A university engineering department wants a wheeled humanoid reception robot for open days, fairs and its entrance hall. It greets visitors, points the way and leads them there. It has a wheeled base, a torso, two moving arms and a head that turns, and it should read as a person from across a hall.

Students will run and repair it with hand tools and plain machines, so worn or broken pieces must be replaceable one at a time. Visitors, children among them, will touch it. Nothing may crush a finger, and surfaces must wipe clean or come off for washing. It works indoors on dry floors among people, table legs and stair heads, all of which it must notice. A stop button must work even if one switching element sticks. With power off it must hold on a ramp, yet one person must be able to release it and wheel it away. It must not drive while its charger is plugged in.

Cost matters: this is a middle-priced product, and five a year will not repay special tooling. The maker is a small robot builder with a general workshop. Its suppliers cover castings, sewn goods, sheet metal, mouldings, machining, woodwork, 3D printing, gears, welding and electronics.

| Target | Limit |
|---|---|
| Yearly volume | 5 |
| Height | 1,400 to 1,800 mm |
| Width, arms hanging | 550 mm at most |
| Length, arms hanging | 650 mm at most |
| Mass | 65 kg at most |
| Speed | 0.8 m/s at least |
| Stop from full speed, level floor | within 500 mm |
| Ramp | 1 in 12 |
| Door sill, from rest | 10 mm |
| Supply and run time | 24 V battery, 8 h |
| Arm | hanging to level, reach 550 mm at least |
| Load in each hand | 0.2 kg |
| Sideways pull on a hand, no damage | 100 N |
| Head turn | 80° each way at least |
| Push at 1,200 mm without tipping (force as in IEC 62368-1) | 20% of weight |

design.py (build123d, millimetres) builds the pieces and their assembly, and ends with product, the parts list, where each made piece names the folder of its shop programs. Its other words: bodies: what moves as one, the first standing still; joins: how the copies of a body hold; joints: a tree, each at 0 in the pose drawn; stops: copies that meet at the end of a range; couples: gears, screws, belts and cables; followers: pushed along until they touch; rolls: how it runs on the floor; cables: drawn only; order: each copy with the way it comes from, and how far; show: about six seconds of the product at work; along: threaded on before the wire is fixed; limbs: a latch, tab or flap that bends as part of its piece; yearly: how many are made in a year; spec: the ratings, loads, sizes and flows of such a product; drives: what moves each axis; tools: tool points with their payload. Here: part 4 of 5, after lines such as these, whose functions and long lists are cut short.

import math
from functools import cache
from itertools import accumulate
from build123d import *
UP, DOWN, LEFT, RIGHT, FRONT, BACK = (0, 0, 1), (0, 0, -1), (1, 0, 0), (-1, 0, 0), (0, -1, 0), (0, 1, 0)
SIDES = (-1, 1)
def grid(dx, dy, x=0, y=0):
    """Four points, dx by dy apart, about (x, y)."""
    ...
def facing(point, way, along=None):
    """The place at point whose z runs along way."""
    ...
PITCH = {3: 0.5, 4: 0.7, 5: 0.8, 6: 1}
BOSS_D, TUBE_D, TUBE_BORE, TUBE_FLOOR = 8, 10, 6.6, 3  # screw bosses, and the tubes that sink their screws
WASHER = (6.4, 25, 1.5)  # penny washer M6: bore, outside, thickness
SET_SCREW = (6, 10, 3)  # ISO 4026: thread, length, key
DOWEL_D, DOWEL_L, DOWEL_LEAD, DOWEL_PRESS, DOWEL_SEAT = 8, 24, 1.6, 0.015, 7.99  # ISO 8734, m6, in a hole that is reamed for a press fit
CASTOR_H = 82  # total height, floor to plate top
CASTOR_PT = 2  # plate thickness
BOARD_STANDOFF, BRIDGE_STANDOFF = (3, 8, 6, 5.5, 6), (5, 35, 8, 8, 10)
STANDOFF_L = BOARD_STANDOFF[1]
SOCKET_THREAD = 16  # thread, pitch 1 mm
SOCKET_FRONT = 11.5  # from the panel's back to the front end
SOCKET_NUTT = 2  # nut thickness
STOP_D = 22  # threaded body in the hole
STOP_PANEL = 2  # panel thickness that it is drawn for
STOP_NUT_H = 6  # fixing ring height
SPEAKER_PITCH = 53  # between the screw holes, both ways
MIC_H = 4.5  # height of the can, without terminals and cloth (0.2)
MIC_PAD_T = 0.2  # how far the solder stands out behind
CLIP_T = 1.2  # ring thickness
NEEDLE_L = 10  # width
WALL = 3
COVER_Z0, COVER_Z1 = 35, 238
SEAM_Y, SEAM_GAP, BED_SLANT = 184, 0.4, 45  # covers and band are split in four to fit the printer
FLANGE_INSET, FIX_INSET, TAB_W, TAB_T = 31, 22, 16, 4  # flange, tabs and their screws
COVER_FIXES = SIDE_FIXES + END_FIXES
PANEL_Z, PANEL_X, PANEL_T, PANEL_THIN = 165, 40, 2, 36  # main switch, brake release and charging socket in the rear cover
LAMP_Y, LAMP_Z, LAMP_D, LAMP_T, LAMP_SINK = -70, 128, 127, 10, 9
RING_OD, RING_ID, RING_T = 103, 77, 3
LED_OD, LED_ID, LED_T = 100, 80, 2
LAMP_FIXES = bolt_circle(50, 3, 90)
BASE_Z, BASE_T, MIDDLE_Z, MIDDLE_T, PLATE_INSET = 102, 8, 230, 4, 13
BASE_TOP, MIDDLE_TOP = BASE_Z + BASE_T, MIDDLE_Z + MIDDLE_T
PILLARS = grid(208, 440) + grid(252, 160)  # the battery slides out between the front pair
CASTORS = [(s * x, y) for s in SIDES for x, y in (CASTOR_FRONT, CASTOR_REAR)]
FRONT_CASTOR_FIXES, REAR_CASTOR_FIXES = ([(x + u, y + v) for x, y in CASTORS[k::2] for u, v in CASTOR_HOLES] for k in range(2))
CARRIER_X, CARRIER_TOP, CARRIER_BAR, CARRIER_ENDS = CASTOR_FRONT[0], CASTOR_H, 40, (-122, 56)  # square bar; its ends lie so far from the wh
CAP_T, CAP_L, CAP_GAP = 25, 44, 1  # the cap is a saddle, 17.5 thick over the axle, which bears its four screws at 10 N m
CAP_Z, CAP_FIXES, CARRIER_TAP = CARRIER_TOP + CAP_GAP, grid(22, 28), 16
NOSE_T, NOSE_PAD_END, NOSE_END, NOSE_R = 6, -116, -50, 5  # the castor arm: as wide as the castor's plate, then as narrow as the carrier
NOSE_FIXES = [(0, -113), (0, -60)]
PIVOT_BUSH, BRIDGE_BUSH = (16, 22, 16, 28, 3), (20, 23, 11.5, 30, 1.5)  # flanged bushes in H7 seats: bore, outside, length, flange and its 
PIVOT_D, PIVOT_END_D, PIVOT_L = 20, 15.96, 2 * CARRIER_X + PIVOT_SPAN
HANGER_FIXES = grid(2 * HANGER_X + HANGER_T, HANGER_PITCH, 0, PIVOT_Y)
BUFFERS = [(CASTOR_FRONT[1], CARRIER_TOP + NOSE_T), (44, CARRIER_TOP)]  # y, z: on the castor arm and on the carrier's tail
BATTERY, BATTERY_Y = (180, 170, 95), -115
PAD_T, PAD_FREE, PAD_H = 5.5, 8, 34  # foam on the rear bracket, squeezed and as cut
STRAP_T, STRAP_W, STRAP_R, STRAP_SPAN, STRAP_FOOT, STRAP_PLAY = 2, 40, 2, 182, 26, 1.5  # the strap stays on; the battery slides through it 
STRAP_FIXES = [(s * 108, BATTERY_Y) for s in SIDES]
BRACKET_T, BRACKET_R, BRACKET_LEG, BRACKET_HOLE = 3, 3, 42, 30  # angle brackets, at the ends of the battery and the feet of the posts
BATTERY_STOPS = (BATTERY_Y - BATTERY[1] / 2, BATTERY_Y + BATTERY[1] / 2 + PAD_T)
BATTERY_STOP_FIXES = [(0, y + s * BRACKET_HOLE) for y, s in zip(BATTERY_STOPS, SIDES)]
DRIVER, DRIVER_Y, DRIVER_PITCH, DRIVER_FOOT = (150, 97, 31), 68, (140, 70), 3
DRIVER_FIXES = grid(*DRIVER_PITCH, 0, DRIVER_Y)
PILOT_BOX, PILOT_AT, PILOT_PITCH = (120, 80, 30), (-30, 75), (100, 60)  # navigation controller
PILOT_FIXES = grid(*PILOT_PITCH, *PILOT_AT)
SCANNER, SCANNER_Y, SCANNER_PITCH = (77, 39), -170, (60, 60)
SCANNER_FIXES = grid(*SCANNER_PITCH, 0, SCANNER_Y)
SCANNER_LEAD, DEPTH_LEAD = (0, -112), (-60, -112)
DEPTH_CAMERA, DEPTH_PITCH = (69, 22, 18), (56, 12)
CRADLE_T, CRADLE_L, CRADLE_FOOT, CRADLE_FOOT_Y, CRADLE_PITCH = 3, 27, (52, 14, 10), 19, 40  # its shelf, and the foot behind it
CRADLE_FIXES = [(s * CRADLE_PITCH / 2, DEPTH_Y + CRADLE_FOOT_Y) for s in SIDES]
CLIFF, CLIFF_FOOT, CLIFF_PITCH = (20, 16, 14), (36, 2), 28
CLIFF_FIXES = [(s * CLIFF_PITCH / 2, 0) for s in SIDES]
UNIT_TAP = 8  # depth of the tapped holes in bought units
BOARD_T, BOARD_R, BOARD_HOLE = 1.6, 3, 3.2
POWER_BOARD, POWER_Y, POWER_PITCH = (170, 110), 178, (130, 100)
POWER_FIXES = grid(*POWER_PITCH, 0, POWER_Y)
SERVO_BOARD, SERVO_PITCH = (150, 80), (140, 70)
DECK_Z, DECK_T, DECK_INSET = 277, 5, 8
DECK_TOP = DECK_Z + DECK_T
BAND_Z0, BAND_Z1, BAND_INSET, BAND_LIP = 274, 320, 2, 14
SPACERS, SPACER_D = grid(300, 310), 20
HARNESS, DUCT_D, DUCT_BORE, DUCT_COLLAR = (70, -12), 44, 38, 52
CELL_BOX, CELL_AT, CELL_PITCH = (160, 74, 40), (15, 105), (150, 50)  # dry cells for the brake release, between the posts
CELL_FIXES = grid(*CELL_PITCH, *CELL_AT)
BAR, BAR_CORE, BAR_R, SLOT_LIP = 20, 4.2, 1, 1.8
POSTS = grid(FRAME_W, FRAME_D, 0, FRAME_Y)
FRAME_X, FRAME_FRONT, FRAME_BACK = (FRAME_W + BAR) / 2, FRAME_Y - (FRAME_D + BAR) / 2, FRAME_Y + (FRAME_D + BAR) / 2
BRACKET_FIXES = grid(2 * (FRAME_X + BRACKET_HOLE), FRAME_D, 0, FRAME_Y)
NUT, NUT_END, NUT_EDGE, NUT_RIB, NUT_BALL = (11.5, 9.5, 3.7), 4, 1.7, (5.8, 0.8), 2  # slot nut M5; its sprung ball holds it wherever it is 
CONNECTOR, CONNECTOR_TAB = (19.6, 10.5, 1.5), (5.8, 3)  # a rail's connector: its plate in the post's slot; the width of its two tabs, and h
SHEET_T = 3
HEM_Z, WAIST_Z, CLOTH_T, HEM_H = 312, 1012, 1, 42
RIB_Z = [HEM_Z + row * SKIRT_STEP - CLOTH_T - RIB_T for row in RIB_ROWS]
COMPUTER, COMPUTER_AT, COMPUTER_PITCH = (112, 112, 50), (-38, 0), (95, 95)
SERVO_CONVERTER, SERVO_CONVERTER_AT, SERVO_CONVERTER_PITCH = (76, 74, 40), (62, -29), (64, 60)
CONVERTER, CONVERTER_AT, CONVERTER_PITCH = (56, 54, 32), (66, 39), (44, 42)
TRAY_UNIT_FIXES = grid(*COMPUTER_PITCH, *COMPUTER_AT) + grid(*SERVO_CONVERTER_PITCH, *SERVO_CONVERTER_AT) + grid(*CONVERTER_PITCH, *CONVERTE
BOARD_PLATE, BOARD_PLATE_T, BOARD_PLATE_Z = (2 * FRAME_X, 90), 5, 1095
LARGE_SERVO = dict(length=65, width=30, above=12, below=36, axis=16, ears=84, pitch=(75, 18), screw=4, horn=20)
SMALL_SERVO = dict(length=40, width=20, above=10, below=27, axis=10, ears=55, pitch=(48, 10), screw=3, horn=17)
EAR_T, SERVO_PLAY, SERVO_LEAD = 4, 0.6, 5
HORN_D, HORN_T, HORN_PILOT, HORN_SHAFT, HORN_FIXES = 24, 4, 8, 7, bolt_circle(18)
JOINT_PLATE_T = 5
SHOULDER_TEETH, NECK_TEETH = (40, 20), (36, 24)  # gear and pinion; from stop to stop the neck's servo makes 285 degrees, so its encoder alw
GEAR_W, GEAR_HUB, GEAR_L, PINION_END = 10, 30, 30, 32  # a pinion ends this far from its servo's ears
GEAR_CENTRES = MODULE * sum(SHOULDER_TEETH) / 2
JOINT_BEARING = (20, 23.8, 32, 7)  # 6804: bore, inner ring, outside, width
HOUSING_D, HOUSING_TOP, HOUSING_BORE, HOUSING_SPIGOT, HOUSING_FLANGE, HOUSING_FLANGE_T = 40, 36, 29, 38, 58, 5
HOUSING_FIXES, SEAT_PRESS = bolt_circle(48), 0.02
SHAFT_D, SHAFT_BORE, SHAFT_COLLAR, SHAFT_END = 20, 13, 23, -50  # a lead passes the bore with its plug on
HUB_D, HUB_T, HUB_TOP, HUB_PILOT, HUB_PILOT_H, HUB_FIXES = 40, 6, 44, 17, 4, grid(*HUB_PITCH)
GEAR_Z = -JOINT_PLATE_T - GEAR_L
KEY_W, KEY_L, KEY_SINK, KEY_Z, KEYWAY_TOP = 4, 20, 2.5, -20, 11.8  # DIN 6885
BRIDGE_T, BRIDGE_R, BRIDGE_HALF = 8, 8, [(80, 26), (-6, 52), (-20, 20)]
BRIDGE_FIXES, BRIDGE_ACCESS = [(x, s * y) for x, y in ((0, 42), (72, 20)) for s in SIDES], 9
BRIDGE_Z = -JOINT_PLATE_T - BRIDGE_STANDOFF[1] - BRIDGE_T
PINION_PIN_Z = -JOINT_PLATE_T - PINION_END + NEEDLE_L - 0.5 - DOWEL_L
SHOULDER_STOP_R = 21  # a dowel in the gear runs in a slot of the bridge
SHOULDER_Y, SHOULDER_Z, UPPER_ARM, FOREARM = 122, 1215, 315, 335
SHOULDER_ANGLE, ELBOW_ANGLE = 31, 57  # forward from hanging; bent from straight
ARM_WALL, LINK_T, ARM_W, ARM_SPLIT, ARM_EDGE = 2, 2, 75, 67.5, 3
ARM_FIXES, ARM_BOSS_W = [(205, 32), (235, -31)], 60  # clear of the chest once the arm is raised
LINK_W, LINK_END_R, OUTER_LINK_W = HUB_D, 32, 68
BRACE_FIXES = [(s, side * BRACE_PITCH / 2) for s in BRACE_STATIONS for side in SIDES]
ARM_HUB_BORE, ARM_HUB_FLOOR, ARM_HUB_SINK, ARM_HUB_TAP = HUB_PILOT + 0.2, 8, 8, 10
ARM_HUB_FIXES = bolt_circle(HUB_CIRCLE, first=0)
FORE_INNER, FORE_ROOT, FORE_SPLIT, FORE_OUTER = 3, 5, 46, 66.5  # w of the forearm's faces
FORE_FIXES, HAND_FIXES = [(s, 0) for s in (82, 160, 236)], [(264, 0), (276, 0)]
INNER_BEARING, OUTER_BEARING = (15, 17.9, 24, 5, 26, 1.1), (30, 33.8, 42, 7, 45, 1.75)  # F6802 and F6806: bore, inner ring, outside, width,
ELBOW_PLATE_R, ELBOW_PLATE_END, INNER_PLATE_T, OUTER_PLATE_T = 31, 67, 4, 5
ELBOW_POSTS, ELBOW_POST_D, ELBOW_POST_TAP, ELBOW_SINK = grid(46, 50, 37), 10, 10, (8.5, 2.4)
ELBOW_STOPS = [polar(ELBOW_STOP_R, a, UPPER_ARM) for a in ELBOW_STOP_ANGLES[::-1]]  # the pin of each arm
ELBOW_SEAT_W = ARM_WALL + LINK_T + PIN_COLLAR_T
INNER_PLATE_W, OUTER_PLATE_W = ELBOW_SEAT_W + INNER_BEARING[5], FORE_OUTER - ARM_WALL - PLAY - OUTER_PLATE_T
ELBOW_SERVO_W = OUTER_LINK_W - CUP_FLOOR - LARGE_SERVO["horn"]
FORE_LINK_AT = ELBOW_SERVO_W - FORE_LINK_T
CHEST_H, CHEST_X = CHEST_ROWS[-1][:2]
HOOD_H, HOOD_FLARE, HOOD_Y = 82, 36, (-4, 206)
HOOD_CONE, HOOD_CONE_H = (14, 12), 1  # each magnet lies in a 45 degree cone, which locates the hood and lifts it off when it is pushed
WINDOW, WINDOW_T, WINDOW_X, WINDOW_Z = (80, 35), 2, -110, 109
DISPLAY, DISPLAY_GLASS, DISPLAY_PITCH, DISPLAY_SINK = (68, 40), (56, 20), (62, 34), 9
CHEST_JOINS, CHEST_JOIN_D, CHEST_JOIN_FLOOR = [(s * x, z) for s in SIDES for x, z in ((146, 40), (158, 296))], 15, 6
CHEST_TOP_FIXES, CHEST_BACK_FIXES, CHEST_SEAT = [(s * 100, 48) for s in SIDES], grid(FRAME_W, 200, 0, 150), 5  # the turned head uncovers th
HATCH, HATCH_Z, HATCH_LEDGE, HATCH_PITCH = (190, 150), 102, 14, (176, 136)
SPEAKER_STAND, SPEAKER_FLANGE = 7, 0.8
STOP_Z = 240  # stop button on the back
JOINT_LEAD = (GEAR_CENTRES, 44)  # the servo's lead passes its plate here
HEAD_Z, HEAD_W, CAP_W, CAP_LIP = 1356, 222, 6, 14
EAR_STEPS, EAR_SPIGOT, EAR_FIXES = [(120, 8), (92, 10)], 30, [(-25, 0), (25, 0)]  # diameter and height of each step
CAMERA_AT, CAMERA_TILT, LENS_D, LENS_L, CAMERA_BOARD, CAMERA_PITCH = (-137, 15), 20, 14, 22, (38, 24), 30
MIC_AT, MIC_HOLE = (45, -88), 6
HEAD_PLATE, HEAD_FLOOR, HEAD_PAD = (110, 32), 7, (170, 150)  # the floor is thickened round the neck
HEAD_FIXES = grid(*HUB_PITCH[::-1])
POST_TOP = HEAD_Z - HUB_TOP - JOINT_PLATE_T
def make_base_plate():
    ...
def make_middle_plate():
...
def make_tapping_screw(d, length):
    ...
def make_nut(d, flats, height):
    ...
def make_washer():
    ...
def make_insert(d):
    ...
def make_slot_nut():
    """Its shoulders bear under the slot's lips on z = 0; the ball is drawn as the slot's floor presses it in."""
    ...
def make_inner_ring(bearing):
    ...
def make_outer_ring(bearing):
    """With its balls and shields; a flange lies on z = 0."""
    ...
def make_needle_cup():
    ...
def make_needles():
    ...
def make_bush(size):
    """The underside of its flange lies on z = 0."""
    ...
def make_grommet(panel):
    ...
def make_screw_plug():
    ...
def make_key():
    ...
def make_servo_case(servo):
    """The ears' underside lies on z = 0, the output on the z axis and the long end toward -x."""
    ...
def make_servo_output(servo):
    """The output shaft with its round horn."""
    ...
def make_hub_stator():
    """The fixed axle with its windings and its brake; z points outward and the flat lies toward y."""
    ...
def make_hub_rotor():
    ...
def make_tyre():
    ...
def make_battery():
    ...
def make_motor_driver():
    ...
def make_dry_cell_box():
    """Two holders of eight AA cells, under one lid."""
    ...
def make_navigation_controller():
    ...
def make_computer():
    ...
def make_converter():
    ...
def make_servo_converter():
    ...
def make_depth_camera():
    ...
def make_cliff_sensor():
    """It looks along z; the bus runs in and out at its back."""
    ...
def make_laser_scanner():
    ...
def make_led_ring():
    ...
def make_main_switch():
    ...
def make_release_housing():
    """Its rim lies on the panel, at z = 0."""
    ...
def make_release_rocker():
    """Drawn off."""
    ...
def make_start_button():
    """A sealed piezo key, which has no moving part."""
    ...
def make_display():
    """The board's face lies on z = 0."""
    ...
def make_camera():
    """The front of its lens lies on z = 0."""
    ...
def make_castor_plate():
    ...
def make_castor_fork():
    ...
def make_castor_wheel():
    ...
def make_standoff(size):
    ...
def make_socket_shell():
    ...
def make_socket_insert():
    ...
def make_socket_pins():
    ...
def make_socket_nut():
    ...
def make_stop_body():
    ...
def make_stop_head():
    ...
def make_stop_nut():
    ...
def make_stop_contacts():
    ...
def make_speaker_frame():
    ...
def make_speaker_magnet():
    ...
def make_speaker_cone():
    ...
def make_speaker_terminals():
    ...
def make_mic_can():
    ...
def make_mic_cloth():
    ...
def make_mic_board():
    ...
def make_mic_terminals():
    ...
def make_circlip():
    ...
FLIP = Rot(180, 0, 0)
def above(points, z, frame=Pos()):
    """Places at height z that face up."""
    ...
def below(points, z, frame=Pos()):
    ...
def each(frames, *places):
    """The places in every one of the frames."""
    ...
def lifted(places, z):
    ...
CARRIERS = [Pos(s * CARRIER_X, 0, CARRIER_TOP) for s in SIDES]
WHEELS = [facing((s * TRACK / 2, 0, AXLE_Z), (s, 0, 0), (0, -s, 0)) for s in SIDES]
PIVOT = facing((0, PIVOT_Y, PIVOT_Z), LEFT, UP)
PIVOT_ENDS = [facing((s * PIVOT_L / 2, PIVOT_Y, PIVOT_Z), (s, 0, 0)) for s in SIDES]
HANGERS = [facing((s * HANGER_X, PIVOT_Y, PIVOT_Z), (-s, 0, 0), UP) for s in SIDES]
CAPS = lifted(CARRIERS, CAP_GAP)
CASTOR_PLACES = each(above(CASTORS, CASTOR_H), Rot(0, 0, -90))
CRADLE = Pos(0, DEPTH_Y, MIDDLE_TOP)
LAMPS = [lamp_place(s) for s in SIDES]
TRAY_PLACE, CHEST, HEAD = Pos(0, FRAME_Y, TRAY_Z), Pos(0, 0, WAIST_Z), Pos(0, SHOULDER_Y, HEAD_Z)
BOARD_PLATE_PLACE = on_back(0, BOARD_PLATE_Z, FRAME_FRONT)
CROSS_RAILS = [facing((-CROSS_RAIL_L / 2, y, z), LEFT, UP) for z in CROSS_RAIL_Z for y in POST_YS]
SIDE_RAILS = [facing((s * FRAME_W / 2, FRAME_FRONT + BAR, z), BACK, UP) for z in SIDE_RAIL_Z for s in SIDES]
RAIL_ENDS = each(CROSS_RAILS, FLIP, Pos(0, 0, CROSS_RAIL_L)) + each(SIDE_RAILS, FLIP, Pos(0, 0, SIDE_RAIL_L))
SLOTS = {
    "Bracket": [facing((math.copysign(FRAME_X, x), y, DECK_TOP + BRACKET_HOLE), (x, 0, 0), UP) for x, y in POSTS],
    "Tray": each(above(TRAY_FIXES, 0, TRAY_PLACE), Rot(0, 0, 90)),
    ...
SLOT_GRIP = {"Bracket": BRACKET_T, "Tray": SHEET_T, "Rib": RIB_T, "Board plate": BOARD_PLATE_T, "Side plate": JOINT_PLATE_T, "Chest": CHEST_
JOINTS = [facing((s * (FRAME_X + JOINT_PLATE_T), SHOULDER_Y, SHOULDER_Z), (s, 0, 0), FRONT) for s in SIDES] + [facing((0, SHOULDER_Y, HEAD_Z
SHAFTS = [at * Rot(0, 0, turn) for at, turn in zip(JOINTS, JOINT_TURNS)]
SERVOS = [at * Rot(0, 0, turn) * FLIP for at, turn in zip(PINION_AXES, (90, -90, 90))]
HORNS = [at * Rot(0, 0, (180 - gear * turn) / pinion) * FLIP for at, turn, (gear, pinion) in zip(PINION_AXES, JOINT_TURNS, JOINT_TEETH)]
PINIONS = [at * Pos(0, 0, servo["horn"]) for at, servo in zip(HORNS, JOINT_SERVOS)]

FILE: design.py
JOINT_BEARINGS = each(JOINTS, Pos(0, 0, -JOINT_PLATE_T), Pos(0, 0, HOUSING_TOP - SEAT_W))


def either_way_up(frames, z, thickness):
    """A flat piece at z in each frame; in the second, the left one, it lies the other way up."""
    return [at * (Pos(0, 0, z + thickness) * FLIP if k == 1 else Pos(0, 0, z)) for k, at in enumerate(frames)]


def flap_place(side):
    s, t, w = (CUFF_PLACE * Pos(-FLAP_ROOT, -ARM_WALL, FORE_ROOT + FLAP_W / 2)).position
    return Pos(s, -side * t, w) * Rot(0, 0, -side * math.degrees(CUFF_SLOPE)) * Rot(side * 90, 0, 0)


# The arms; t runs along y on the right and along -y on the left
UPPER_ARMS = lifted(SHAFTS[:2], HUB_TOP - ARM_WALL)
ELBOWS = each(UPPER_ARMS, Pos(UPPER_ARM, 0, 0))
FOREARMS = [at * Rot(0, 0, -s * ELBOW_ANGLE) for at, s in zip(ELBOWS, SIDES)]
ELBOW_SERVOS = each(FOREARMS, Pos(0, 0, ELBOW_SERVO_W) * Rot(0, 0, 180))
INNER_BEARINGS, OUTER_BEARINGS = lifted(FOREARMS, ELBOW_SEAT_W), each(FOREARMS, Pos(0, 0, OUTER_PLATE_W + CUP_JOURNAL) * FLIP)
EARS = [HEAD * ear_place(s) for s in SIDES]
HATCH_AT, STOP_AT, WINDOW_AT = CHEST * HATCH_PLACE, CHEST * on_back(0, STOP_Z), CHEST * WINDOW_PLACE

AT = {
    "Castor plate": above(CASTORS, CASTOR_H),
    "Castor block": above(CASTORS[1::2], CASTOR_H),
    "Front castor screw": below(FRONT_CASTOR_FIXES, CASTOR_H - CASTOR_PT),
    "Rear castor screw": below(REAR_CASTOR_FIXES, CASTOR_H - CASTOR_PT),
    "Pillar": above(PILLARS, BASE_TOP),
    "Base screw": below(PILLARS, BASE_Z),
    "Axle screw": each(CAPS, *above(CAP_FIXES, CAP_T)),
    "Hanger screw": above(HANGER_FIXES, BASE_TOP),
    "Hanger set screw": each(HANGERS, facing((-PIVOT_END_D / 2 - SET_SCREW[1], *HANGER_SET[1:]), RIGHT)),
    "Pivot bush": each(CARRIERS, *[facing((s * CARRIER_BAR / 2, *CARRIER_PIVOT), (s, 0, 0)) for s in SIDES]),
    "Pivot washer": PIVOT_ENDS,
    "Pivot screw": lifted(PIVOT_ENDS, WASHER[2]),
    "Castor arm screw": each(CARRIERS, *above(NOSE_FIXES, NOSE_T)),
    "Buffer": [Pos(s * CARRIER_X, y, z) * FLIP for s in SIDES for y, z in BUFFERS],
    "Middle screw": above(PILLARS, MIDDLE_TOP),
    "Cliff sensor": CLIFF_PLACES,
    "Cliff screw": each(CLIFF_PLACES, *above(CLIFF_FIXES, CLIFF_FOOT[1])),
    "Strap screw": above(STRAP_FIXES, BASE_TOP + STRAP_T),
    "Battery stop screw": above(BATTERY_STOP_FIXES, BASE_TOP + BRACKET_T),
    "Driver screw": above(DRIVER_FIXES, BASE_TOP + DRIVER_FOOT),
    "Power board": [Pos(0, POWER_Y, BASE_TOP + STANDOFF_L)],
    "Servo board": lifted([BOARD_PLATE_PLACE], STANDOFF_L),
    "Standoff": above(POWER_FIXES, BASE_TOP) + above(grid(*SERVO_PITCH), 0, BOARD_PLATE_PLACE),
    "Battery": [Pos(0, BATTERY_Y, BASE_TOP)],
    "Motor driver": [Pos(0, DRIVER_Y, BASE_TOP)],
    "Navigation controller": [facing((*PILOT_AT, MIDDLE_Z), DOWN, RIGHT)],
    "Controller screw": above(PILOT_FIXES, MIDDLE_TOP),
    "Laser scanner": [Pos(0, SCANNER_Y, MIDDLE_TOP)],
    "Scanner screw": below(SCANNER_FIXES, MIDDLE_Z),
    "Depth camera": [CRADLE * DEPTH_PLACE],
    "Depth camera screw": below(grid(*DEPTH_PITCH), -CRADLE_T, CRADLE * DEPTH_PLACE),
    "Cradle screw": below(CRADLE_FIXES, MIDDLE_Z),
    "Scanner grommet": above([SCANNER_LEAD, DEPTH_LEAD], MIDDLE_Z),
    "Deck spacer": above(SPACERS, MIDDLE_TOP),
    "Spacer screw": below(SPACERS, MIDDLE_Z),
    "Deck screw": above(SPACERS, DECK_TOP),
    "Dry cell box": [Pos(*CELL_AT, DECK_TOP)],
    "Cell box screw": above(CELL_FIXES, DECK_TOP + DRIVER_FOOT),
    "Cover screw": above(COVER_FIXES, COVER_Z1),
    "Band screw": above(COVER_FIXES, DECK_TOP + TAB_T),
    "LED ring": lifted(LAMPS, LAMP_T - RING_T - LED_T),
    "Lamp screw": each(LAMPS, *below(LAMP_FIXES, -WALL)),
    "Main switch": [rear_panel(-PANEL_X)],
    "Brake release": [rear_panel(0)],
    "Charging socket": lifted([rear_panel(PANEL_X)], -PANEL_T),
    "Frame post": above(POSTS, DECK_TOP),
    "Post screw": below(POSTS, DECK_Z) + above(POSTS, POST_TOP + JOINT_PLATE_T),
    "Angle bracket": [facing((math.copysign(FRAME_X, x), y, DECK_TOP), UP, (x, 0, 0)) for x, y in POSTS] + [facing((0, y, BASE_TOP), UP, (0, s, 0)) for y, s in zip(BATTERY_STOPS, SIDES)],
    "Bracket foot screw": above(BRACKET_FIXES, DECK_TOP + BRACKET_T),
    "Rail connector": RAIL_ENDS,
    "Rail screw": lifted(RAIL_ENDS, SLOT_LIP + CONNECTOR[2]),
    **{f"{name} nut": lifted(places, -SLOT_LIP) for name, places in SLOTS.items()},
    **{f"{name} screw": lifted(places, SLOT_GRIP[name]) for name, places in SLOTS.items()},
    "Computer": above([COMPUTER_AT], SHEET_T, TRAY_PLACE),
    "Servo converter": above([SERVO_CONVERTER_AT], SHEET_T, TRAY_PLACE),
    "Computer converter": above([CONVERTER_AT], SHEET_T, TRAY_PLACE),
    "Unit screw": below(TRAY_UNIT_FIXES, 0, TRAY_PLACE),
    "Side plate": [Pos(x, 0, 0) * JOINTS[0] for x in (JOINT_PLATE_T, 2 * (FRAME_X + JOINT_PLATE_T))],
    "Bearing housing": JOINTS,
    "Housing screw": each(JOINTS, *above(HOUSING_FIXES, HOUSING_FLANGE_T)),
    "Joint bearing outer": JOINT_BEARINGS,
    "Joint bearing inner": JOINT_BEARINGS,
    "Joint shaft": SHAFTS,
    "Key": each(SHAFTS, facing((SHAFT_D / 2 - KEY_SINK, 0, KEY_Z), LEFT, UP)),
    "Joint gear": lifted(SHAFTS[:2], GEAR_Z),
    "Stop dowel": each(SHAFTS[:2], Pos(SHOULDER_STOP_R, 0, GEAR_Z + GEAR_W - DOWEL_L)),
    "Circlip": lifted(SHAFTS, GEAR_Z - CLIP_T),
    "Pinion screw": each(HORNS[:2], *above(HORN_FIXES, PINION_END)),
    "Neck pinion screw": above(HORN_FIXES, PINION_END, HORNS[2]),
    "Needle bearing": lifted(HORNS, PINION_END - NEEDLE_L),
    "Bridge standoff": each(JOINTS, *below(BRIDGE_FIXES, -JOINT_PLATE_T)),
    "Gear bridge": either_way_up(JOINTS, BRIDGE_Z, BRIDGE_T),
    "Bridge bush": lifted(JOINTS, BRIDGE_Z + BRIDGE_T),
    "Pinion dowel": each(JOINTS, Pos(GEAR_CENTRES, 0, PINION_PIN_Z)),
    "Bridge screw": each(JOINTS, *below(BRIDGE_FIXES, BRIDGE_Z)),
    "Arm servo": SERVOS[:2] + ELBOW_SERVOS,
    "Arm servo horn": HORNS[:2] + lifted(ELBOWS, ELBOW_SERVO_W),
    "Arm servo screw": each(SERVOS[:2] + ELBOW_SERVOS, *above(servo_fixes(LARGE_SERVO), EAR_T)),
    "Neck servo": SERVOS[2:],
    "Neck servo screw": above(joint_servo_fixes(SMALL_SERVO), 0, JOINTS[2]),
    "Neck servo nut": below(joint_servo_fixes(SMALL_SERVO), -JOINT_PLATE_T - EAR_T, JOINTS[2]),
    "Hub screw": each(UPPER_ARMS, *above(HUB_FIXES, BRACE_AT + ARM_HUB_FLOOR)),
    "Arm hub screw": each(UPPER_ARMS, *above(ARM_HUB_FIXES, OUTER_LINK_W + LINK_T)),
    "Brace screw": each(UPPER_ARMS, *below(BRACE_FIXES, 0)),
    "Outer link screw": each(UPPER_ARMS, *above(BRACE_FIXES, OUTER_LINK_W + LINK_T)),
    "Horn screw": each(ELBOWS, *above(HORN_FIXES, OUTER_LINK_W + LINK_T)),
    "Pin screw": each(ELBOWS, Pos(0, 0, ARM_WALL) * FLIP),
    "Elbow post": each(FOREARMS, *above(ELBOW_POSTS, INNER_PLATE_W + INNER_PLATE_T)),
    "Elbow spacer": each(FOREARMS, *above(ELBOW_POSTS, ELBOW_SERVO_W)),
    "Inner plate screw": each(FOREARMS, *below(ELBOW_POSTS, INNER_PLATE_W)),
    "Outer plate screw": each(FOREARMS, *above(ELBOW_POSTS, OUTER_PLATE_W + OUTER_PLATE_T - ELBOW_SINK[1])),
    "Elbow stop pin": [at * Pos(*p, BRACE_AT) for at, p in zip(UPPER_ARMS, ELBOW_STOPS)],
    "Elbow stop screw": [at * Pos(*p, ARM_WALL) * FLIP for at, p in zip(UPPER_ARMS, ELBOW_STOPS)],
    "Cuff flap": [at * flap_place(s) for at, s in zip(UPPER_ARMS, SIDES)],
    "Upper arm screw": [at for arm, s in zip(UPPER_ARMS, SIDES) for at in below([(x, -s * t) for x, t in ARM_FIXES], ARM_BOSS_W - TUBE_FLOOR, arm)],
    "Lid screw": each(UPPER_ARMS, *LID_FIXES),
    "Forearm screw": each(FOREARMS, *below(FORE_FIXES, FORE_LINK_AT - TUBE_FLOOR)),
    "Upper arm plug": [at for arm, s in zip(UPPER_ARMS, SIDES) for at in below([(x, -s * t) for x, t in ARM_FIXES], 0, arm)],
    "Forearm plug": each(FOREARMS, *below(FORE_FIXES, FORE_INNER)),
    "Hand screw": each(FOREARMS, *below(HAND_FIXES, FORE_LINK_AT)),
    "Hood": [Pos(s * CHEST_X, sum(HOOD_Y) / 2, WAIST_Z + CHEST_H - HOOD_H) * Rot(0, 0, turn) for s, turn in zip(SIDES, (0, 180))],
    "Hood magnet": lifted(each([CHEST], *HOOD_PLACES), -HOOD_CONE_H),
    "Chest magnet": lifted(each([CHEST], *HOOD_PLACES), MAGNET_Z),
    "Chest insert": each([CHEST], *CHEST_JOIN_PLACES),
    "Chest join screw": lifted(each([CHEST], *CHEST_JOIN_PLACES), CHEST_JOIN_FLOOR),
    "Chest top screw": above(CHEST_TOP_FIXES, PLATE_TOP + CHEST_SEAT, CHEST),
    "Display": lifted([WINDOW_AT], -DISPLAY_SINK),
    "Display screw": below(grid(*DISPLAY_PITCH), -DISPLAY_SINK - BOARD_T, WINDOW_AT),
    "Start button": [CHEST * BUTTON_PLACE],
    "Hatch insert": above(grid(*HATCH_PITCH), -WALL, HATCH_AT),
    "Hatch screw": above(grid(*HATCH_PITCH), 0, HATCH_AT),
    "Loudspeaker": lifted([HATCH_AT], -WALL - SPEAKER_STAND - SPEAKER_FLANGE),
    "Speaker screw": below(grid(SPEAKER_PITCH, SPEAKER_PITCH), -WALL - SPEAKER_STAND - SPEAKER_FLANGE, HATCH_AT),

    "Head screw": above(HEAD_FIXES, HEAD_FLOOR + SHEET_T, HEAD),
    "Cap screw": [HEAD * at for s in SIDES for at in cap_screw_places(s * (DRUM_X - CAP_LIP / 2))],
    "Ear screw": each(EARS, *below(EAR_FIXES, -WALL)),
    "Camera": [HEAD * CAMERA_PLACE],
    "Camera screw": [HEAD * at * Pos(0, 0, -LENS_L - BOARD_T) * FLIP for at in CAMERA_FIXES],
    "Microphone": below([MIC_AT], WALL + MIC_H + MIC_PAD_T, HEAD),
}
AT["Plate grommet"] = each(AT["Side plate"] + lifted(JOINTS[2:], -JOINT_PLATE_T), Pos(JOINT_LEAD))
AT["Board screw"] = lifted(AT["Standoff"], STANDOFF_L + BOARD_T)

if __name__ == "__main__":
    assembly = Compound(children=[
        Pos(0, 0, BASE_Z) * make_base_plate(),  # Base plate-1
        *[at * make_castor_plate() for at in AT["Castor plate"]],  # Castor plate
        *[at * make_castor_fork() for at in CASTOR_PLACES],  # Castor fork
        *[at * make_castor_wheel() for at in CASTOR_PLACES],  # Castor wheel
        *[at * make_castor_block() for at in AT["Castor block"]],  # Castor block
        *[at * make_button_screw(6, 30) for at in AT["Rear castor screw"]],  # Rear castor screw
        *[at * make_pillar() for at in AT["Pillar"]],  # Pillar
        PIVOT * make_pivot_shaft(),  # Pivot shaft-1
        *[at * make_pivot_hanger() for at in HANGERS],  # Pivot hanger
        *[at * make_set_screw() for at in AT["Hanger set screw"]],  # Hanger set screw
        *[at * make_sunk_screw(6, 20) for at in AT["Hanger screw"]],  # Hanger screw
        *[at * make_washer() for at in AT["Pivot washer"]],  # Pivot washer
        *[at * make_button_screw(6, 12) for at in AT["Pivot screw"]],  # Pivot screw
        *[at * make_wheel_carrier() for at in CARRIERS],  # Wheel carrier
        *[at * make_bush(PIVOT_BUSH) for at in AT["Pivot bush"]],  # Pivot bush
        *[at * make_castor_arm() for at in CARRIERS],  # Castor arm
        *[at * make_button_screw(6, 20) for at in AT["Castor arm screw"]],  # Castor arm screw
        *[at * make_button_screw(6, 8) for at in AT["Front castor screw"]],  # Front castor screw
        *[at * make_buffer() for at in AT["Buffer"]],  # Buffer
        *[at * make_axle_cap() for at in CAPS],  # Axle cap
        *[at * make_cap_screw(6, 40) for at in AT["Axle screw"]],  # Axle screw
        *[at * make_hub_stator() for at in WHEELS],  # Hub motor stator
        *[at * make_hub_rotor() for at in WHEELS],  # Hub motor rotor
        *[at * make_tyre() for at in WHEELS],  # Tyre
        *[at * make_button_screw(6, 16) for at in AT["Base screw"]],  # Base screw
        AT["Battery"][0] * make_battery(),  # Battery-1
        facing((0, BATTERY_STOPS[1], BASE_TOP + BRACKET_LEG - PAD_H / 2), FRONT, LEFT) * make_battery_pad(),  # Battery pad-1
        Pos(0, BATTERY_Y, BASE_TOP) * make_battery_strap(),  # Battery strap-1
        *[at * make_button_screw(5, 8) for at in AT["Strap screw"]],  # Strap screw
        *[at * make_button_screw(5, 8) for at in AT["Battery stop screw"]],  # Battery stop screw
        AT["Motor driver"][0] * make_motor_driver(),  # Motor driver-1
        *[at * make_button_screw(4, 8) for at in AT["Driver screw"]],  # Driver screw
        *[at * make_standoff(BOARD_STANDOFF) for at in AT["Standoff"]],  # Standoff
        AT["Power board"][0] * make_power_board(),  # Power board-1
        *[at * make_button_screw(3, 6) for at in AT["Board screw"]],  # Board screw
        Pos(0, 0, MIDDLE_Z) * make_middle_plate(),  # Middle plate-1
        *[at * make_button_screw(6, 16) for at in AT["Middle screw"]],  # Middle screw
        AT["Navigation controller"][0] * make_navigation_controller(),  # Navigation controller-1
        *[at * make_button_screw(4, 10) for at in AT["Controller screw"]],  # Controller screw
        AT["Laser scanner"][0] * make_laser_scanner(),  # Laser scanner-1
        *[at * make_button_screw(3, 10) for at in AT["Scanner screw"]],  # Scanner screw
        CRADLE * make_camera_cradle(),  # Camera cradle-1
        *[at * make_tapping_screw(2.9, 13) for at in AT["Cradle screw"]],  # Cradle screw
        AT["Depth camera"][0] * make_depth_camera(),  # Depth camera-1
        *[at * make_button_screw(3, 8) for at in AT["Depth camera screw"]],  # Depth camera screw
        *[at * make_grommet(MIDDLE_T) for at in AT["Scanner grommet"]],  # Scanner grommet
        *[at * make_deck_spacer() for at in AT["Deck spacer"]],  # Deck spacer
        *[at * make_button_screw(6, 16) for at in AT["Spacer screw"]],  # Spacer screw
        Rot(0, 0, -BED_SLANT) * make_front_cover(),  # Front cover-1
        Pos() * make_contact_strip(),  # Contact strip-1
        Rot(0, 0, -BED_SLANT) * make_rear_cover(),  # Rear cover-1
        Pos() * make_side_cover(-1),  # Right cover-1
        Pos() * make_side_cover(1),  # Left cover-1
        *[at * make_button_screw(4, 8) for at in AT["Cover screw"]],  # Cover screw
        *[at * make_lamp_bezel() for at in LAMPS],  # Lamp bezel
        *[at * make_led_ring() for at in AT["LED ring"]],  # LED ring
        *[at * make_light_ring() for at in lifted(LAMPS, LAMP_T - RING_T)],  # Light ring
        *[at * make_tapping_screw(2.9, 9.5) for at in AT["Lamp screw"]],  # Lamp screw
        AT["Main switch"][0] * make_main_switch(),  # Main switch-1
        AT["Brake release"][0] * make_release_housing(),  # Brake release housing-1
        AT["Brake release"][0] * make_release_rocker(),  # Brake release rocker-1
        AT["Charging socket"][0] * make_socket_shell(),  # Charging socket shell-1
        AT["Charging socket"][0] * make_socket_insert(),  # Charging socket insert-1
        AT["Charging socket"][0] * make_socket_pins(),  # Charging socket pins-1
        AT["Charging socket"][0] * make_socket_nut(),  # Charging socket nut-1
        Pos(*HARNESS, MIDDLE_TOP) * make_cable_duct(),  # Cable duct-1
        Pos(0, 0, DECK_Z) * make_deck_plate(),  # Deck plate-1
        *[at * make_button_screw(6, 16) for at in AT["Deck screw"]],  # Deck screw
        AT["Dry cell box"][0] * make_dry_cell_box(),  # Dry cell box-1
        *[at * make_button_screw(4, 8) for at in AT["Cell box screw"]],  # Cell box screw
        *[Pos(0, 0, BAND_Z0) * Rot(0, 0, turn - BED_SLANT) * make_end_band() for turn in (0, 180)],  # End band
        *[Pos(0, 0, BAND_Z0) * Rot(0, 0, turn) * make_side_band() for turn in (0, 180)],  # Side band
        *[at * make_button_screw(4, 8) for at in AT["Band screw"]],  # Band screw
        *[at * make_cliff_sensor() for at in AT["Cliff sensor"]],  # Cliff sensor
        *[at * make_tapping_screw(2.2, 6.5) for at in AT["Cliff screw"]],  # Cliff screw
        *[at * make_frame_post() for at in AT["Frame post"]],  # Frame post
        *[at * make_button_screw(5, 16) for at in AT["Post screw"]],  # Post screw
        *[at * make_angle_bracket() for at in AT["Angle bracket"]],  # Angle bracket
        *[at * make_slot_nut() for at in AT["Bracket nut"]],  # Bracket nut
        *[at * make_button_screw(5, 8) for at in AT["Bracket screw"]],  # Bracket screw
        *[at * make_button_screw(5, 8) for at in AT["Bracket foot screw"]],  # Bracket foot screw
        *[at * make_cross_rail() for at in CROSS_RAILS],  # Cross rail
        *[at * make_side_rail() for at in SIDE_RAILS],  # Side rail
        *[at * make_rail_connector() for at in AT["Rail connector"]],  # Rail connector
        *[at * make_button_screw(5, 16) for at in AT["Rail screw"]],  # Rail screw
        TRAY_PLACE * make_tray(),  # Tray-1
        *[at * make_slot_nut() for at in AT["Tray nut"]],  # Tray nut
        *[at * make_button_screw(5, 8) for at in AT["Tray screw"]],  # Tray screw
        AT["Computer"][0] * make_computer(),  # Computer-1
        AT["Servo converter"][0] * make_servo_converter(),  # Servo converter-1
        AT["Computer converter"][0] * make_converter(),  # Computer converter-1
        *[at * make_button_screw(3, 8) for at in AT["Unit screw"]],  # Unit screw
        Pos(0, 0, RIB_Z[0]) * make_rib(0),  # Lower rib-1
        Pos(0, 0, RIB_Z[1]) * make_rib(1),  # Middle rib-1
        Pos(0, 0, RIB_Z[2]) * make_waist_rib(),  # Waist rib-1
        Pos(0, 0, RIB_Z[2]) * make_waist_tape(),  # Waist tape-1
        *[at * make_slot_nut() for at in AT["Rib nut"]],  # Rib nut
        *[at * make_button_screw(5, 10) for at in AT["Rib screw"]],  # Rib screw
        Pos(0, 0, HEM_Z) * make_skirt_panel("front"),  # Front skirt panel-1
        Pos(0, 0, HEM_Z) * make_skirt_panel("right"),  # Right skirt panel-1
        Pos(0, 0, HEM_Z) * make_skirt_panel("back"),  # Back skirt panel-1
        Pos(0, 0, HEM_Z) * make_skirt_panel("left"),  # Left skirt panel-1
        Pos(0, 0, HEM_Z) * make_skirt_panel("zip"),  # Zip-1
        Pos(0, 0, HEM_Z) * make_hem(),  # Hem-1
        BOARD_PLATE_PLACE * Pos(0, 0, -BOARD_PLATE_T) * make_board_plate(),  # Board plate-1
        *[at * make_slot_nut() for at in AT["Board plate nut"]],  # Board plate nut
        *[at * make_button_screw(5, 10) for at in AT["Board plate screw"]],  # Board plate screw
        AT["Servo board"][0] * make_servo_board(),  # Servo board-1
        *[at * make_side_plate() for at in AT["Side plate"]],  # Side plate
        *[at * make_slot_nut() for at in AT["Side plate nut"]],  # Side plate nut
        *[at * make_button_screw(5, 10) for at in AT["Side plate screw"]],  # Side plate screw
        JOINTS[2] * Pos(0, 0, -JOINT_PLATE_T) * make_shoulder_plate(),  # Shoulder plate-1
        *[at * make_grommet(JOINT_PLATE_T) for at in AT["Plate grommet"]],  # Plate grommet
        *[at * make_bearing_housing() for at in AT["Bearing housing"]],  # Bearing housing
        *[at * make_cap_screw(4, 10) for at in AT["Housing screw"]],  # Housing screw
        *[at * make_outer_ring(JOINT_BEARING) for at in AT["Joint bearing outer"]],  # Joint bearing outer
        *[at * make_inner_ring(JOINT_BEARING) for at in AT["Joint bearing inner"]],  # Joint bearing inner
        *[at * make_joint_shaft() for at in AT["Joint shaft"]],  # Joint shaft
        *[at * make_key() for at in AT["Key"]],  # Key
        *[at * make_joint_gear() for at in AT["Joint gear"]],  # Joint gear
        *[at * make_dowel() for at in AT["Stop dowel"]],  # Stop dowel
        SHAFTS[2] * Pos(0, 0, GEAR_Z) * make_neck_gear(),  # Neck gear-1
        *[at * make_circlip() for at in AT["Circlip"]],  # Circlip
        *[at * make_pinion(SHOULDER_TEETH[1], PINION_W) for at in PINIONS[:2]],  # Pinion
        *[at * make_button_screw(3, 16) for at in AT["Pinion screw"]],  # Pinion screw
        PINIONS[2] * make_pinion(NECK_TEETH[1], NECK_PINION_W),  # Neck pinion-1
        *[at * make_button_screw(3, 20) for at in AT["Neck pinion screw"]],  # Neck pinion screw
        *[at * make_needle_cup() for at in AT["Needle bearing"]],  # Needle bearing cup
        *[at * make_needles() for at in AT["Needle bearing"]],  # Needle bearing cage
        *[at * make_standoff(BRIDGE_STANDOFF) for at in AT["Bridge standoff"]],  # Bridge standoff
        *[at * make_gear_bridge() for at in AT["Gear bridge"]],  # Gear bridge
        *[at * make_bush(BRIDGE_BUSH) for at in AT["Bridge bush"]],  # Bridge bush
        *[at * make_dowel() for at in AT["Pinion dowel"]],  # Pinion dowel
        *[at * make_button_screw(5, 16) for at in AT["Bridge screw"]],  # Bridge screw
        *[at * make_servo_case(LARGE_SERVO) for at in AT["Arm servo"]],  # Arm servo
        *[at * make_servo_output(LARGE_SERVO) for at in AT["Arm servo horn"]],  # Arm servo horn
        *[at * make_cap_screw(4, 10) for at in AT["Arm servo screw"]],  # Arm servo screw
        SERVOS[2] * make_servo_case(SMALL_SERVO),  # Neck servo-1
        HORNS[2] * make_servo_output(SMALL_SERVO),  # Neck servo horn-1
        *[at * make_cap_screw(3, 12) for at in AT["Neck servo screw"]],  # Neck servo screw
        *[at * make_nut(3, 5.5, 2.4) for at in AT["Neck servo nut"]],  # Neck servo nut
        *[at * make_inner_link() for at in either_way_up(UPPER_ARMS, ARM_WALL, LINK_T)],  # Inner link
        *[at * make_arm_hub() for at in lifted(UPPER_ARMS, BRACE_AT)],  # Arm hub
        *[at * make_cap_screw(4, 16) for at in AT["Hub screw"]],  # Hub screw
        *[at * make_arm_brace() for at in lifted(UPPER_ARMS, BRACE_AT)],  # Arm brace
        *[at * make_tapping_screw(2.9, 13) for at in AT["Brace screw"]],  # Brace screw
        *[at * make_outer_link() for at in lifted(UPPER_ARMS, OUTER_LINK_W)],  # Outer link
        *[at * make_tapping_screw(2.9, 13) for at in AT["Outer link screw"]],  # Outer link screw
        *[at * make_button_screw(4, 10) for at in AT["Arm hub screw"]],  # Arm hub screw
        *[at * make_button_screw(3, 8) for at in AT["Horn screw"]],  # Horn screw
        *[at * make_elbow_pin() for at in lifted(ELBOWS, BRACE_AT)],  # Elbow pin
        *[at * make_button_screw(5, 8) for at in AT["Pin screw"]],  # Pin screw
        *[at * make_outer_ring(INNER_BEARING) for at in INNER_BEARINGS],  # Elbow bearing outer
        *[at * make_inner_ring(INNER_BEARING) for at in INNER_BEARINGS],  # Elbow bearing inner
        *[at * make_inner_elbow_plate() for at in lifted(FOREARMS, INNER_PLATE_W)],  # Inner elbow plate
        *[at * make_sunk_screw(4, 12) for at in AT["Inner plate screw"]],  # Inner plate screw
        *[at * make_elbow_stop_pin() for at in AT["Elbow stop pin"]],  # Elbow stop pin
        *[at * make_button_screw(5, 8) for at in AT["Elbow stop screw"]],  # Elbow stop screw
        *[at * make_elbow_post() for at in AT["Elbow post"]],  # Elbow post
        *[at * make_elbow_spacer() for at in AT["Elbow spacer"]],  # Elbow spacer
        *[at * make_outer_elbow_plate() for at in lifted(FOREARMS, OUTER_PLATE_W)],  # Outer elbow plate
        *[at * make_button_screw(4, 30) for at in AT["Outer plate screw"]],  # Outer plate screw
        *[at * make_outer_ring(OUTER_BEARING) for at in OUTER_BEARINGS],  # Cup bearing outer
        *[at * make_inner_ring(OUTER_BEARING) for at in OUTER_BEARINGS],  # Cup bearing inner
        *[at * make_elbow_cup() for at in lifted(ELBOWS, OUTER_PLATE_W)],  # Elbow cup
        *[at * make_cuff_flap() for at in AT["Cuff flap"]],  # Cuff flap
        UPPER_ARMS[0] * make_upper_arm_shell(-1),  # Right upper arm shell-1
        UPPER_ARMS[1] * make_upper_arm_shell(1),  # Left upper arm shell-1
        UPPER_ARMS[0] * make_upper_arm_lid(-1),  # Right upper arm lid-1
        UPPER_ARMS[1] * make_upper_arm_lid(1),  # Left upper arm lid-1
        *[at * make_tapping_screw(2.9, 13) for at in AT["Upper arm screw"]],  # Upper arm screw
        *[at * make_tapping_screw(2.9, 9.5) for at in AT["Lid screw"]],  # Lid screw
        *[at * make_forearm_link() for at in lifted(FOREARMS, FORE_LINK_AT)],  # Forearm link
        FOREARMS[0] * make_forearm_shell(-1),  # Right forearm shell-1
        FOREARMS[1] * make_forearm_shell(1),  # Left forearm shell-1
        FOREARMS[0] * make_forearm_lid(-1),  # Right forearm lid-1
        FOREARMS[1] * make_forearm_lid(1),  # Left forearm lid-1
        *[at * make_tapping_screw(2.9, 16) for at in AT["Forearm screw"]],  # Forearm screw
        *[at * make_screw_plug() for at in AT["Upper arm plug"]],  # Upper arm plug
        *[at * make_screw_plug() for at in AT["Forearm plug"]],  # Forearm plug
        *[at * make_hand() for at in FOREARMS],  # Hand
        *[at * make_tapping_screw(2.9, 13) for at in AT["Hand screw"]],  # Hand screw
        CHEST * make_chest_front(),  # Chest front-1
        CHEST * make_chest_back(),  # Chest back-1
        *[at * make_insert(4) for at in AT["Chest insert"]],  # Chest insert
        *[at * make_button_screw(4, 12) for at in AT["Chest join screw"]],  # Chest join screw
        *[at * make_cap_screw(4, 10) for at in AT["Chest top screw"]],  # Chest top screw
        *[at * make_slot_nut() for at in AT["Chest nut"]],  # Chest nut
        *[at * make_button_screw(5, 10) for at in AT["Chest screw"]],  # Chest screw
        AT["Hood"][0] * make_shoulder_hood(-1),  # Right hood-1
        AT["Hood"][1] * make_shoulder_hood(1),  # Left hood-1
        *[at * make_magnet() for at in AT["Hood magnet"]],  # Hood magnet
        *[at * make_magnet() for at in AT["Chest magnet"]],  # Chest magnet
        WINDOW_AT * Pos(0, 0, -WINDOW_T) * make_window(),  # Window-1
        AT["Display"][0] * make_display(),  # Display-1
        *[at * make_tapping_screw(2.2, 6.5) for at in AT["Display screw"]],  # Display screw
        AT["Start button"][0] * make_start_button(),  # Start button-1
        AT["Start button"][0] * Pos(0, 0, -WALL) * FLIP * make_nut(22, 25, 3),  # Start button nut-1
        STOP_AT * make_stop_body(),  # Stop button body-1
        STOP_AT * make_stop_head(),  # Stop button head-1
        STOP_AT * Pos(0, 0, STOP_PANEL - WALL) * make_stop_nut(),  # Stop button nut-1
        STOP_AT * make_stop_contacts(),  # Stop button contacts-1
        HATCH_AT * make_hatch(),  # Hatch-1
        *[at * make_insert(3) for at in AT["Hatch insert"]],  # Hatch insert
        *[at * make_button_screw(3, 8) for at in AT["Hatch screw"]],  # Hatch screw
        AT["Loudspeaker"][0] * make_speaker_frame(),  # Loudspeaker frame-1
        AT["Loudspeaker"][0] * make_speaker_magnet(),  # Loudspeaker magnet-1
        AT["Loudspeaker"][0] * make_speaker_cone(),  # Loudspeaker cone-1
        AT["Loudspeaker"][0] * make_speaker_terminals(),  # Loudspeaker terminals-1
        *[at * make_tapping_screw(2.9, 6.5) for at in AT["Speaker screw"]],  # Speaker screw
        HEAD * make_head_drum(),  # Head drum-1
        HEAD * Pos(0, 0, HEAD_FLOOR) * make_head_plate(),  # Head plate-1
        *[at * make_cap_screw(4, 16) for at in AT["Head screw"]],  # Head screw
        AT["Camera"][0] * make_camera(),  # Camera-1
        *[at * make_tapping_screw(2.2, 6.5) for at in AT["Camera screw"]],  # Camera screw
        AT["Microphone"][0] * make_mic_can(),  # Microphone can-1
        AT["Microphone"][0] * make_mic_cloth(),  # Microphone cloth-1
        AT["Microphone"][0] * make_mic_board(),  # Microphone board-1
        AT["Microphone"][0] * make_mic_terminals(),  # Microphone terminals-1
        HEAD * make_head_cap(-1),  # Right head cap-1
        HEAD * make_head_cap(1),  # Left head cap-1
        *[at * make_tapping_screw(2.9, 9.5) for at in AT["Cap screw"]],  # Cap screw
        *[at * make_ear_boss() for at in EARS],  # Ear boss
        *[at * make_tapping_screw(2.9, 9.5) for at in AT["Ear screw"]],  # Ear screw
        EARS[0] * Pos(0, 0, EAR_H) * make_ear_fin(-1),  # Right ear fin-1
        EARS[1] * Pos(0, 0, EAR_H) * make_ear_fin(1),  # Left ear fin-1
    ])


# The bill of materials

HANDS = ("Right", "Left")
PANELS = [f"{side} skirt panel" for side in ("Front", "Right", "Back", "Left")]
STEEL, ALLOY, NYLON = "mild steel S235", "aluminium 6061-T6", "PA12"
MADE = [
    (STEEL, "black paint", ["Base plate", "Middle plate"]),
    (STEEL, "zinc steel", ["Castor arm", "Battery strap", "Angle bracket"]),
    ("free-cutting steel 11SMnPb30", "zinc steel", ["Pillar"]),
    ("stainless steel 303", "stainless steel", ["Elbow pin", "Elbow stop pin", "Elbow cup"]),
    ("alloy steel 42CrMo4", "blackened steel", ["Pivot shaft", "Joint shaft", "Joint gear", "Pinion", "Neck gear", "Neck pinion"]),  # bar bought quenched and tempered
    (ALLOY, "aluminium", ["Wheel carrier", "Axle cap", "Pivot hanger", "Castor block", "Bearing housing", "Gear bridge", "Side plate", "Shoulder plate", "Tray", "Board plate", "Head plate",
                          "Arm hub", "Inner link", "Outer link", "Forearm link", "Inner elbow plate", "Outer elbow plate", "Elbow post", "Elbow spacer"]),
    (ALLOY, "black paint", ["Deck plate", "Deck spacer"]),
    ("aluminium 6063-T6", "aluminium", ["Frame post", "Cross rail", "Side rail"]),
    ("ABS", "white plastic", ["Lower rib", "Middle rib"]),
    ("fabric", "white fabric", [*PANELS, "Hem"]),
    ("rubber EPDM", "white plastic", ["Cuff flap"]),
    ("foam", "black foam", ["Battery pad"]),
    ("acrylic", "#2f9bff plastic", ["Light ring"]),
    ("acrylic", "#101a33 plastic", ["Window"]),
    ("FR4", "green plastic", ["Power board", "Servo board"]),
    (NYLON, "black paint", ["Lamp bezel", "Cable duct", "Camera cradle"]),
    (NYLON, "grey plastic", ["Arm brace", "Waist rib"]),
    (NYLON, "white paint", ["Front cover", "Rear cover", "End band", "Side band", "Chest front", "Chest back", "Hatch", "Hand", "Head drum", "Ear boss",
                            *[f"{hand} {name}" for hand in HANDS for name in ("cover", "hood", "upper arm shell", "upper arm lid", "forearm shell", "forearm lid", "head cap", "ear fin")]]),
]
# Every machine screw is bought with a nylon locking patch, which these names leave out
STANDARD = {
    "ISO7380 M6x30": ["Rear castor screw"],
    "ISO7380 M6x20": ["Castor arm screw"],
    "ISO7380 M6x16": ["Base screw", "Middle screw", "Spacer screw", "Deck screw"],
    "ISO7380 M6x12": ["Pivot screw"],
    "ISO7380 M6x8": ["Front castor screw"],
    "ISO7380 M5x16": ["Post screw", "Rail screw", "Bridge screw"],
    "ISO7380 M5x10": ["Rib screw", "Board plate screw", "Side plate screw", "Chest screw"],
    "ISO7380 M5x8": ["Strap screw", "Battery stop screw", "Bracket screw", "Bracket foot screw", "Tray screw", "Pin screw", "Elbow stop screw"],
    "ISO7380 M4x30": ["Outer plate screw"],
    "ISO7380 M4x12": ["Chest join screw"],
    "ISO7380 M4x10": ["Controller screw", "Arm hub screw"],
    "ISO7380 M4x8": ["Driver screw", "Cover screw", "Band screw", "Cell box screw"],
    "ISO7380 M3x20": ["Neck pinion screw"],
    "ISO7380 M3x16": ["Pinion screw"],
    "ISO7380 M3x10": ["Scanner screw"],
    "ISO7380 M3x8": ["Unit screw", "Depth camera screw", "Horn screw", "Hatch screw"],
    "ISO7380 M3x6": ["Board screw"],
    "ISO10642 M6x20": ["Hanger screw"],
    "ISO10642 M4x12": ["Inner plate screw"],
    "ISO4762 M6x40": ["Axle screw"],
    "ISO4762 M4x16": ["Hub screw", "Head screw"],
    "ISO4762 M4x10": ["Housing screw", "Arm servo screw", "Chest top screw"],
    "ISO4762 M3x12": ["Neck servo screw"],
    "ISO4026 M6x10": ["Hanger set screw"],
    "ISO4032 M3": ["Neck servo nut"],
    "TAPPING 2.9x16": ["Forearm screw"],
    "TAPPING 2.9x13": ["Brace screw", "Outer link screw", "Upper arm screw", "Hand screw", "Cradle screw"],
    "TAPPING 2.9x9.5": ["Lamp screw", "Lid screw", "Cap screw", "Ear screw"],
    "TAPPING 2.9x6.5": ["Speaker screw"],
    "TAPPING 2.2x6.5": ["Display screw", "Camera screw", "Cliff screw"],
    "INSERT M4x6": ["Chest insert"],
    "INSERT M3x4": ["Hatch insert"],
    "BEARING 6804": ["Joint bearing outer", "Joint bearing inner"],
    "MAGNET 8x3": ["Hood magnet", "Chest magnet"],
    "FOOT 20x5": ["Buffer"],
    "SWITCH rocker": ["Main switch"],
}


def thread(d, z0, z1, points=((0, 0),), male=False, pitch=None):
    return [{"male": male, "d": d, "pitch": pitch or PITCH[d], "from": [x, y, z0], "to": [x, y, z1]} for x, y in points]


def unit(name, material, finish, grams, threads=None):
    return {"bought": name, "material": material, "finish": finish, "grams": grams, **({"threads": threads} if threads else {})}


def standoff(size, metal, grams):
    d, height, stud, flats, depth = size
    return unit(f"male-female hexagon standoff M{d} x {height} + {stud}, {flats} across flats, {metal}", metal, metal, grams, thread(d, -1.5 * PITCH[d], -stud, male=True) + thread(d, height, height - depth))


HUB_MOTOR = "brushless hub motor 6.5 inch, 24 V 150 W, 6 N m, with Hall sensors, encoder and spring-applied brake 4 N m, 10 W"
CASTOR = "swivel castor, top plate 60 x 60, 63 x 25 polyurethane, 60 kg"
ARM_SERVO = "serial bus servo 65 x 30 x 48, 12 V, steel gears 300:1, 14.7 N m at stall, 270 deg, magnetic encoder, overload cut-off"
NECK_SERVO = "serial bus servo 40 x 20 x 37, 12 V, steel gears 345:1, 2.9 N m at stall, 360 deg, magnetic encoder, overload cut-off"
STOP_BUTTON = "emergency stop button 22 mm, 40 mm head, twist release, 2 NC"
NEEDLE_BEARING = "needle roller bearing HK 0810, drawn cup, open ends, 8 x 12 x 10"
ELBOW_BEARING, CUP_BEARING = "flanged ball bearing F6802ZZ, 15 x 24 x 5", "flanged ball bearing F6806ZZ, 30 x 42 x 7"
START_BUTTON = "piezo key 22 mm, 24 V 0.2 A, normally open"
SOCKET = "GX aviation connector, 16 mm panel socket, 3 pins, 125 V, 7 A"
BRAKE_RELEASE = "rectangular rocker switch 21 x 24, cut-out 19.2 x 22, 2-pole, 6 A"
LOUDSPEAKER = "full-range loudspeaker 66 x 66 x 33, 4 ohm, 5 W"
MICROPHONE = "electret microphone capsule 9.7 x 4.5, solder pads, -44 dB"
UNITS = {
    "Hub motor stator": unit(HUB_MOTOR, "steel", "steel", 1850),
    "Hub motor rotor": unit(HUB_MOTOR, "aluminium", "black paint", 950),
    "Tyre": unit(HUB_MOTOR, "rubber", "black rubber", 380),
    "Castor plate": unit(CASTOR, "zinc steel", "zinc steel", 88),
    "Castor fork": unit(CASTOR, "zinc steel", "zinc steel", 115),
    "Castor wheel": unit(CASTOR, "rubber", "grey", 60),
    "Pivot bush": unit("flanged sintered bush 16 x 22 x 16, flange 28 x 3", "sintered bronze SINT-A50, oil-soaked", "bronze", 24),
    "Pivot washer": unit("large or penny washer M6, 25 x 1.5, zinc steel", "mild steel", "zinc steel", 5.4),
    "Rail connector": unit("standard connector for profile 20, slot 6, with two anti-twist tabs, for an M5 button screw", "steel", "zinc steel", 2.7),
    "Battery": unit("lithium iron phosphate battery 24 V 20 Ah, with 50 A fuse, protection board and thermistor", "ABS", "#274b8f plastic", 4600),
    "Dry cell box": unit("flanged ABS box 160 x 74 x 40 with lid, with 16 alkaline AA cells in two holders, 24 V", "ABS", "black plastic", 480),
    "Motor driver": unit("two-channel hub motor driver, 24 V, 15 A a channel, CAN, with a 1 A brake output and an enable input", "aluminium", "black anodised aluminium", 430),
    "Navigation controller": unit("navigation controller 24 V 8 W, with inertial sensor, CAN, Ethernet, USB, two RS-485 ports, four inputs and a relay output", "aluminium", "aluminium", 320, thread(4, 0, UNIT_TAP, grid(*PILOT_PITCH))),
    "Laser scanner": unit("laser scanner 360 deg, 30 m, 5 V 2 W", "PC", "black plastic", 190, thread(3, 0, UNIT_TAP, grid(*SCANNER_PITCH))),
    "Depth camera": unit("USB depth camera 69 x 22 x 18, 90 x 65 deg, 0.15 to 4 m, 5 V 2 W", "aluminium", "black anodised aluminium", 45, thread(3, 0, UNIT_TAP, grid(*DEPTH_PITCH))),
    "Cliff sensor": unit("time-of-flight cliff and obstacle sensor, 8 x 8 zones, 45 x 45 deg, 0.02 to 2 m, 15 Hz, RS-485, 5 V 0.5 W", "PC", "black plastic", 8),
    "Contact strip": unit("ribbon contact strip 14 x 4, 470 long, white, self-adhesive, closes at 5 N, with end resistor, 24 V", "rubber", "white plastic", 32),
    "Brake release housing": unit(BRAKE_RELEASE, "pa66", "black plastic", 4.9),
    "Brake release rocker": unit(BRAKE_RELEASE, "pa66", "black plastic", 1.6),
    "Computer": unit("fanless computer 19 V 15 W, with wireless link", "aluminium", "dark grey paint", 650, thread(3, 0, UNIT_TAP, grid(*COMPUTER_PITCH))),
    "Servo converter": unit("step-down converter 24 V to 12 V, 40 A, current-limited, with enable input", "aluminium", "aluminium", 380, thread(3, 0, UNIT_TAP, grid(*SERVO_CONVERTER_PITCH))),

    "Computer converter": unit("step-down converter 24 V to 19 V, 5 A", "aluminium", "aluminium", 170, thread(3, 0, UNIT_TAP, grid(*CONVERTER_PITCH))),
    "LED ring": unit("LED ring 100 x 80, blue, 24 V 1.5 W", "aluminium", "#2f9bff plastic", 12),
    "Charging socket shell": unit(SOCKET, "zinc alloy, nickel plated", "nickel", 9.6, thread(SOCKET_THREAD, 0, SOCKET_FRONT, male=True, pitch=1)),
    "Charging socket insert": unit(SOCKET, "phenolic", "black plastic", 1.2),
    "Charging socket pins": unit(SOCKET, "brass, silver plated", "brass", 1.36),
    "Charging socket nut": unit(SOCKET, "brass, nickel plated", "nickel", 1.4, thread(SOCKET_THREAD, PANEL_T, PANEL_T + SOCKET_NUTT, pitch=1)),
    "Standoff": standoff(BOARD_STANDOFF, "brass", 1.78),
    "Bridge standoff": standoff(BRIDGE_STANDOFF, "zinc steel", 15),
    **{f"{name} nut": unit("T-slot nut for profile 20, slot 6, M5, with sprung ball, steel", "mild steel", "zinc steel", 2.5, thread(5, NUT_RIB[1], -NUT[2])) for name in SLOTS},
    "Waist tape": unit("hook-and-loop tape 20 wide, white", "fabric", "white fabric", 12),
    "Zip": unit("closed-end coil zip, 700 long, white", "fabric", "white fabric", 10),  # its slider is left out
    **{name: {**unit(f"nylon snap-in grommet, hole 14, bore 11.5, for a {panel} mm plate", "PA6", "black plastic", 0.5), "flexible": True}
       for name, panel in (("Scanner grommet", MIDDLE_T), ("Plate grommet", JOINT_PLATE_T))},
    "Bridge bush": unit("flanged plain bush 20 x 23 x 11.5, flange 30, plastic", "POM", "grey plastic", 2.2),
    **{name: unit("hardened dowel pin 8 m6 x 24, steel, ISO 8734", "hardened steel, 60 HRC", "ground steel", 9.5) for name in ("Stop dowel", "Pinion dowel")},
    "Needle bearing cup": unit(NEEDLE_BEARING, "case-hardened sheet steel", "bright steel", 1.65),
    "Needle bearing cage": unit(NEEDLE_BEARING, "bearing steel 100Cr6 needles in a steel cage", "bright steel", 1.35),
    **{f"{name} bearing {ring}": unit(bought, "bearing steel 100Cr6", "bright steel", grams) for name, bought, ring, grams in (
        ("Elbow", ELBOW_BEARING, "outer", 5.5), ("Elbow", ELBOW_BEARING, "inner", 2.5), ("Cup", CUP_BEARING, "outer", 18), ("Cup", CUP_BEARING, "inner", 9))},
    **{name: unit("screw hole plug 7 x 6, white silicone", "silicone rubber", "white plastic", 0.3) for name in ("Upper arm plug", "Forearm plug")},
    "Key": unit("parallel key DIN6885 A 4 x 4 x 20, steel C45", "steel C45", "bright steel", 2.4),
    "Circlip": {**unit("shaft circlip DIN 471 20 x 1.2, groove 19 x 1.3", "spring steel", "blackened spring steel", 1.3), "flexible": True},
    "Arm servo": unit(ARM_SERVO, "aluminium", "black anodised aluminium", 160),
    "Arm servo horn": unit(ARM_SERVO, "steel", "steel", 16, thread(3, LARGE_SERVO["horn"], LARGE_SERVO["horn"] - HORN_T, HORN_FIXES)),
    "Neck servo": unit(NECK_SERVO, "aluminium", "black anodised aluminium", 58),
    "Neck servo horn": unit(NECK_SERVO, "steel", "steel", 15, thread(3, SMALL_SERVO["horn"], SMALL_SERVO["horn"] - HORN_T, HORN_FIXES)),
    "Display": unit("OLED display module 2.2 inch, I2C, 5 V 0.3 W", "FR4", "black plastic", 20),
    "Start button": unit(START_BUTTON, "aluminium", "black paint", 20, thread(22, 0, -18, male=True, pitch=1)),
    "Start button nut": unit(START_BUTTON, "brass", "nickel", 4, thread(22, 0, 3, pitch=1)),
    "Stop button body": unit(STOP_BUTTON, "pa6", "black plastic", 14, thread(STOP_D, -13, -0.5, male=True, pitch=1.5)),
    "Stop button head": unit(STOP_BUTTON, "pa6", "red plastic", 14),
    "Stop button nut": unit(STOP_BUTTON, "pa6", "grey plastic", 4, thread(STOP_D, -STOP_PANEL - STOP_NUT_H, -STOP_PANEL, pitch=1.5)),
    "Stop button contacts": unit(STOP_BUTTON, "pa6", "grey plastic", 28),
    "Loudspeaker frame": unit(LOUDSPEAKER, "zinc steel", "zinc steel", 88),
    "Loudspeaker magnet": unit(LOUDSPEAKER, "hard ferrite", "black ferrite", 47),
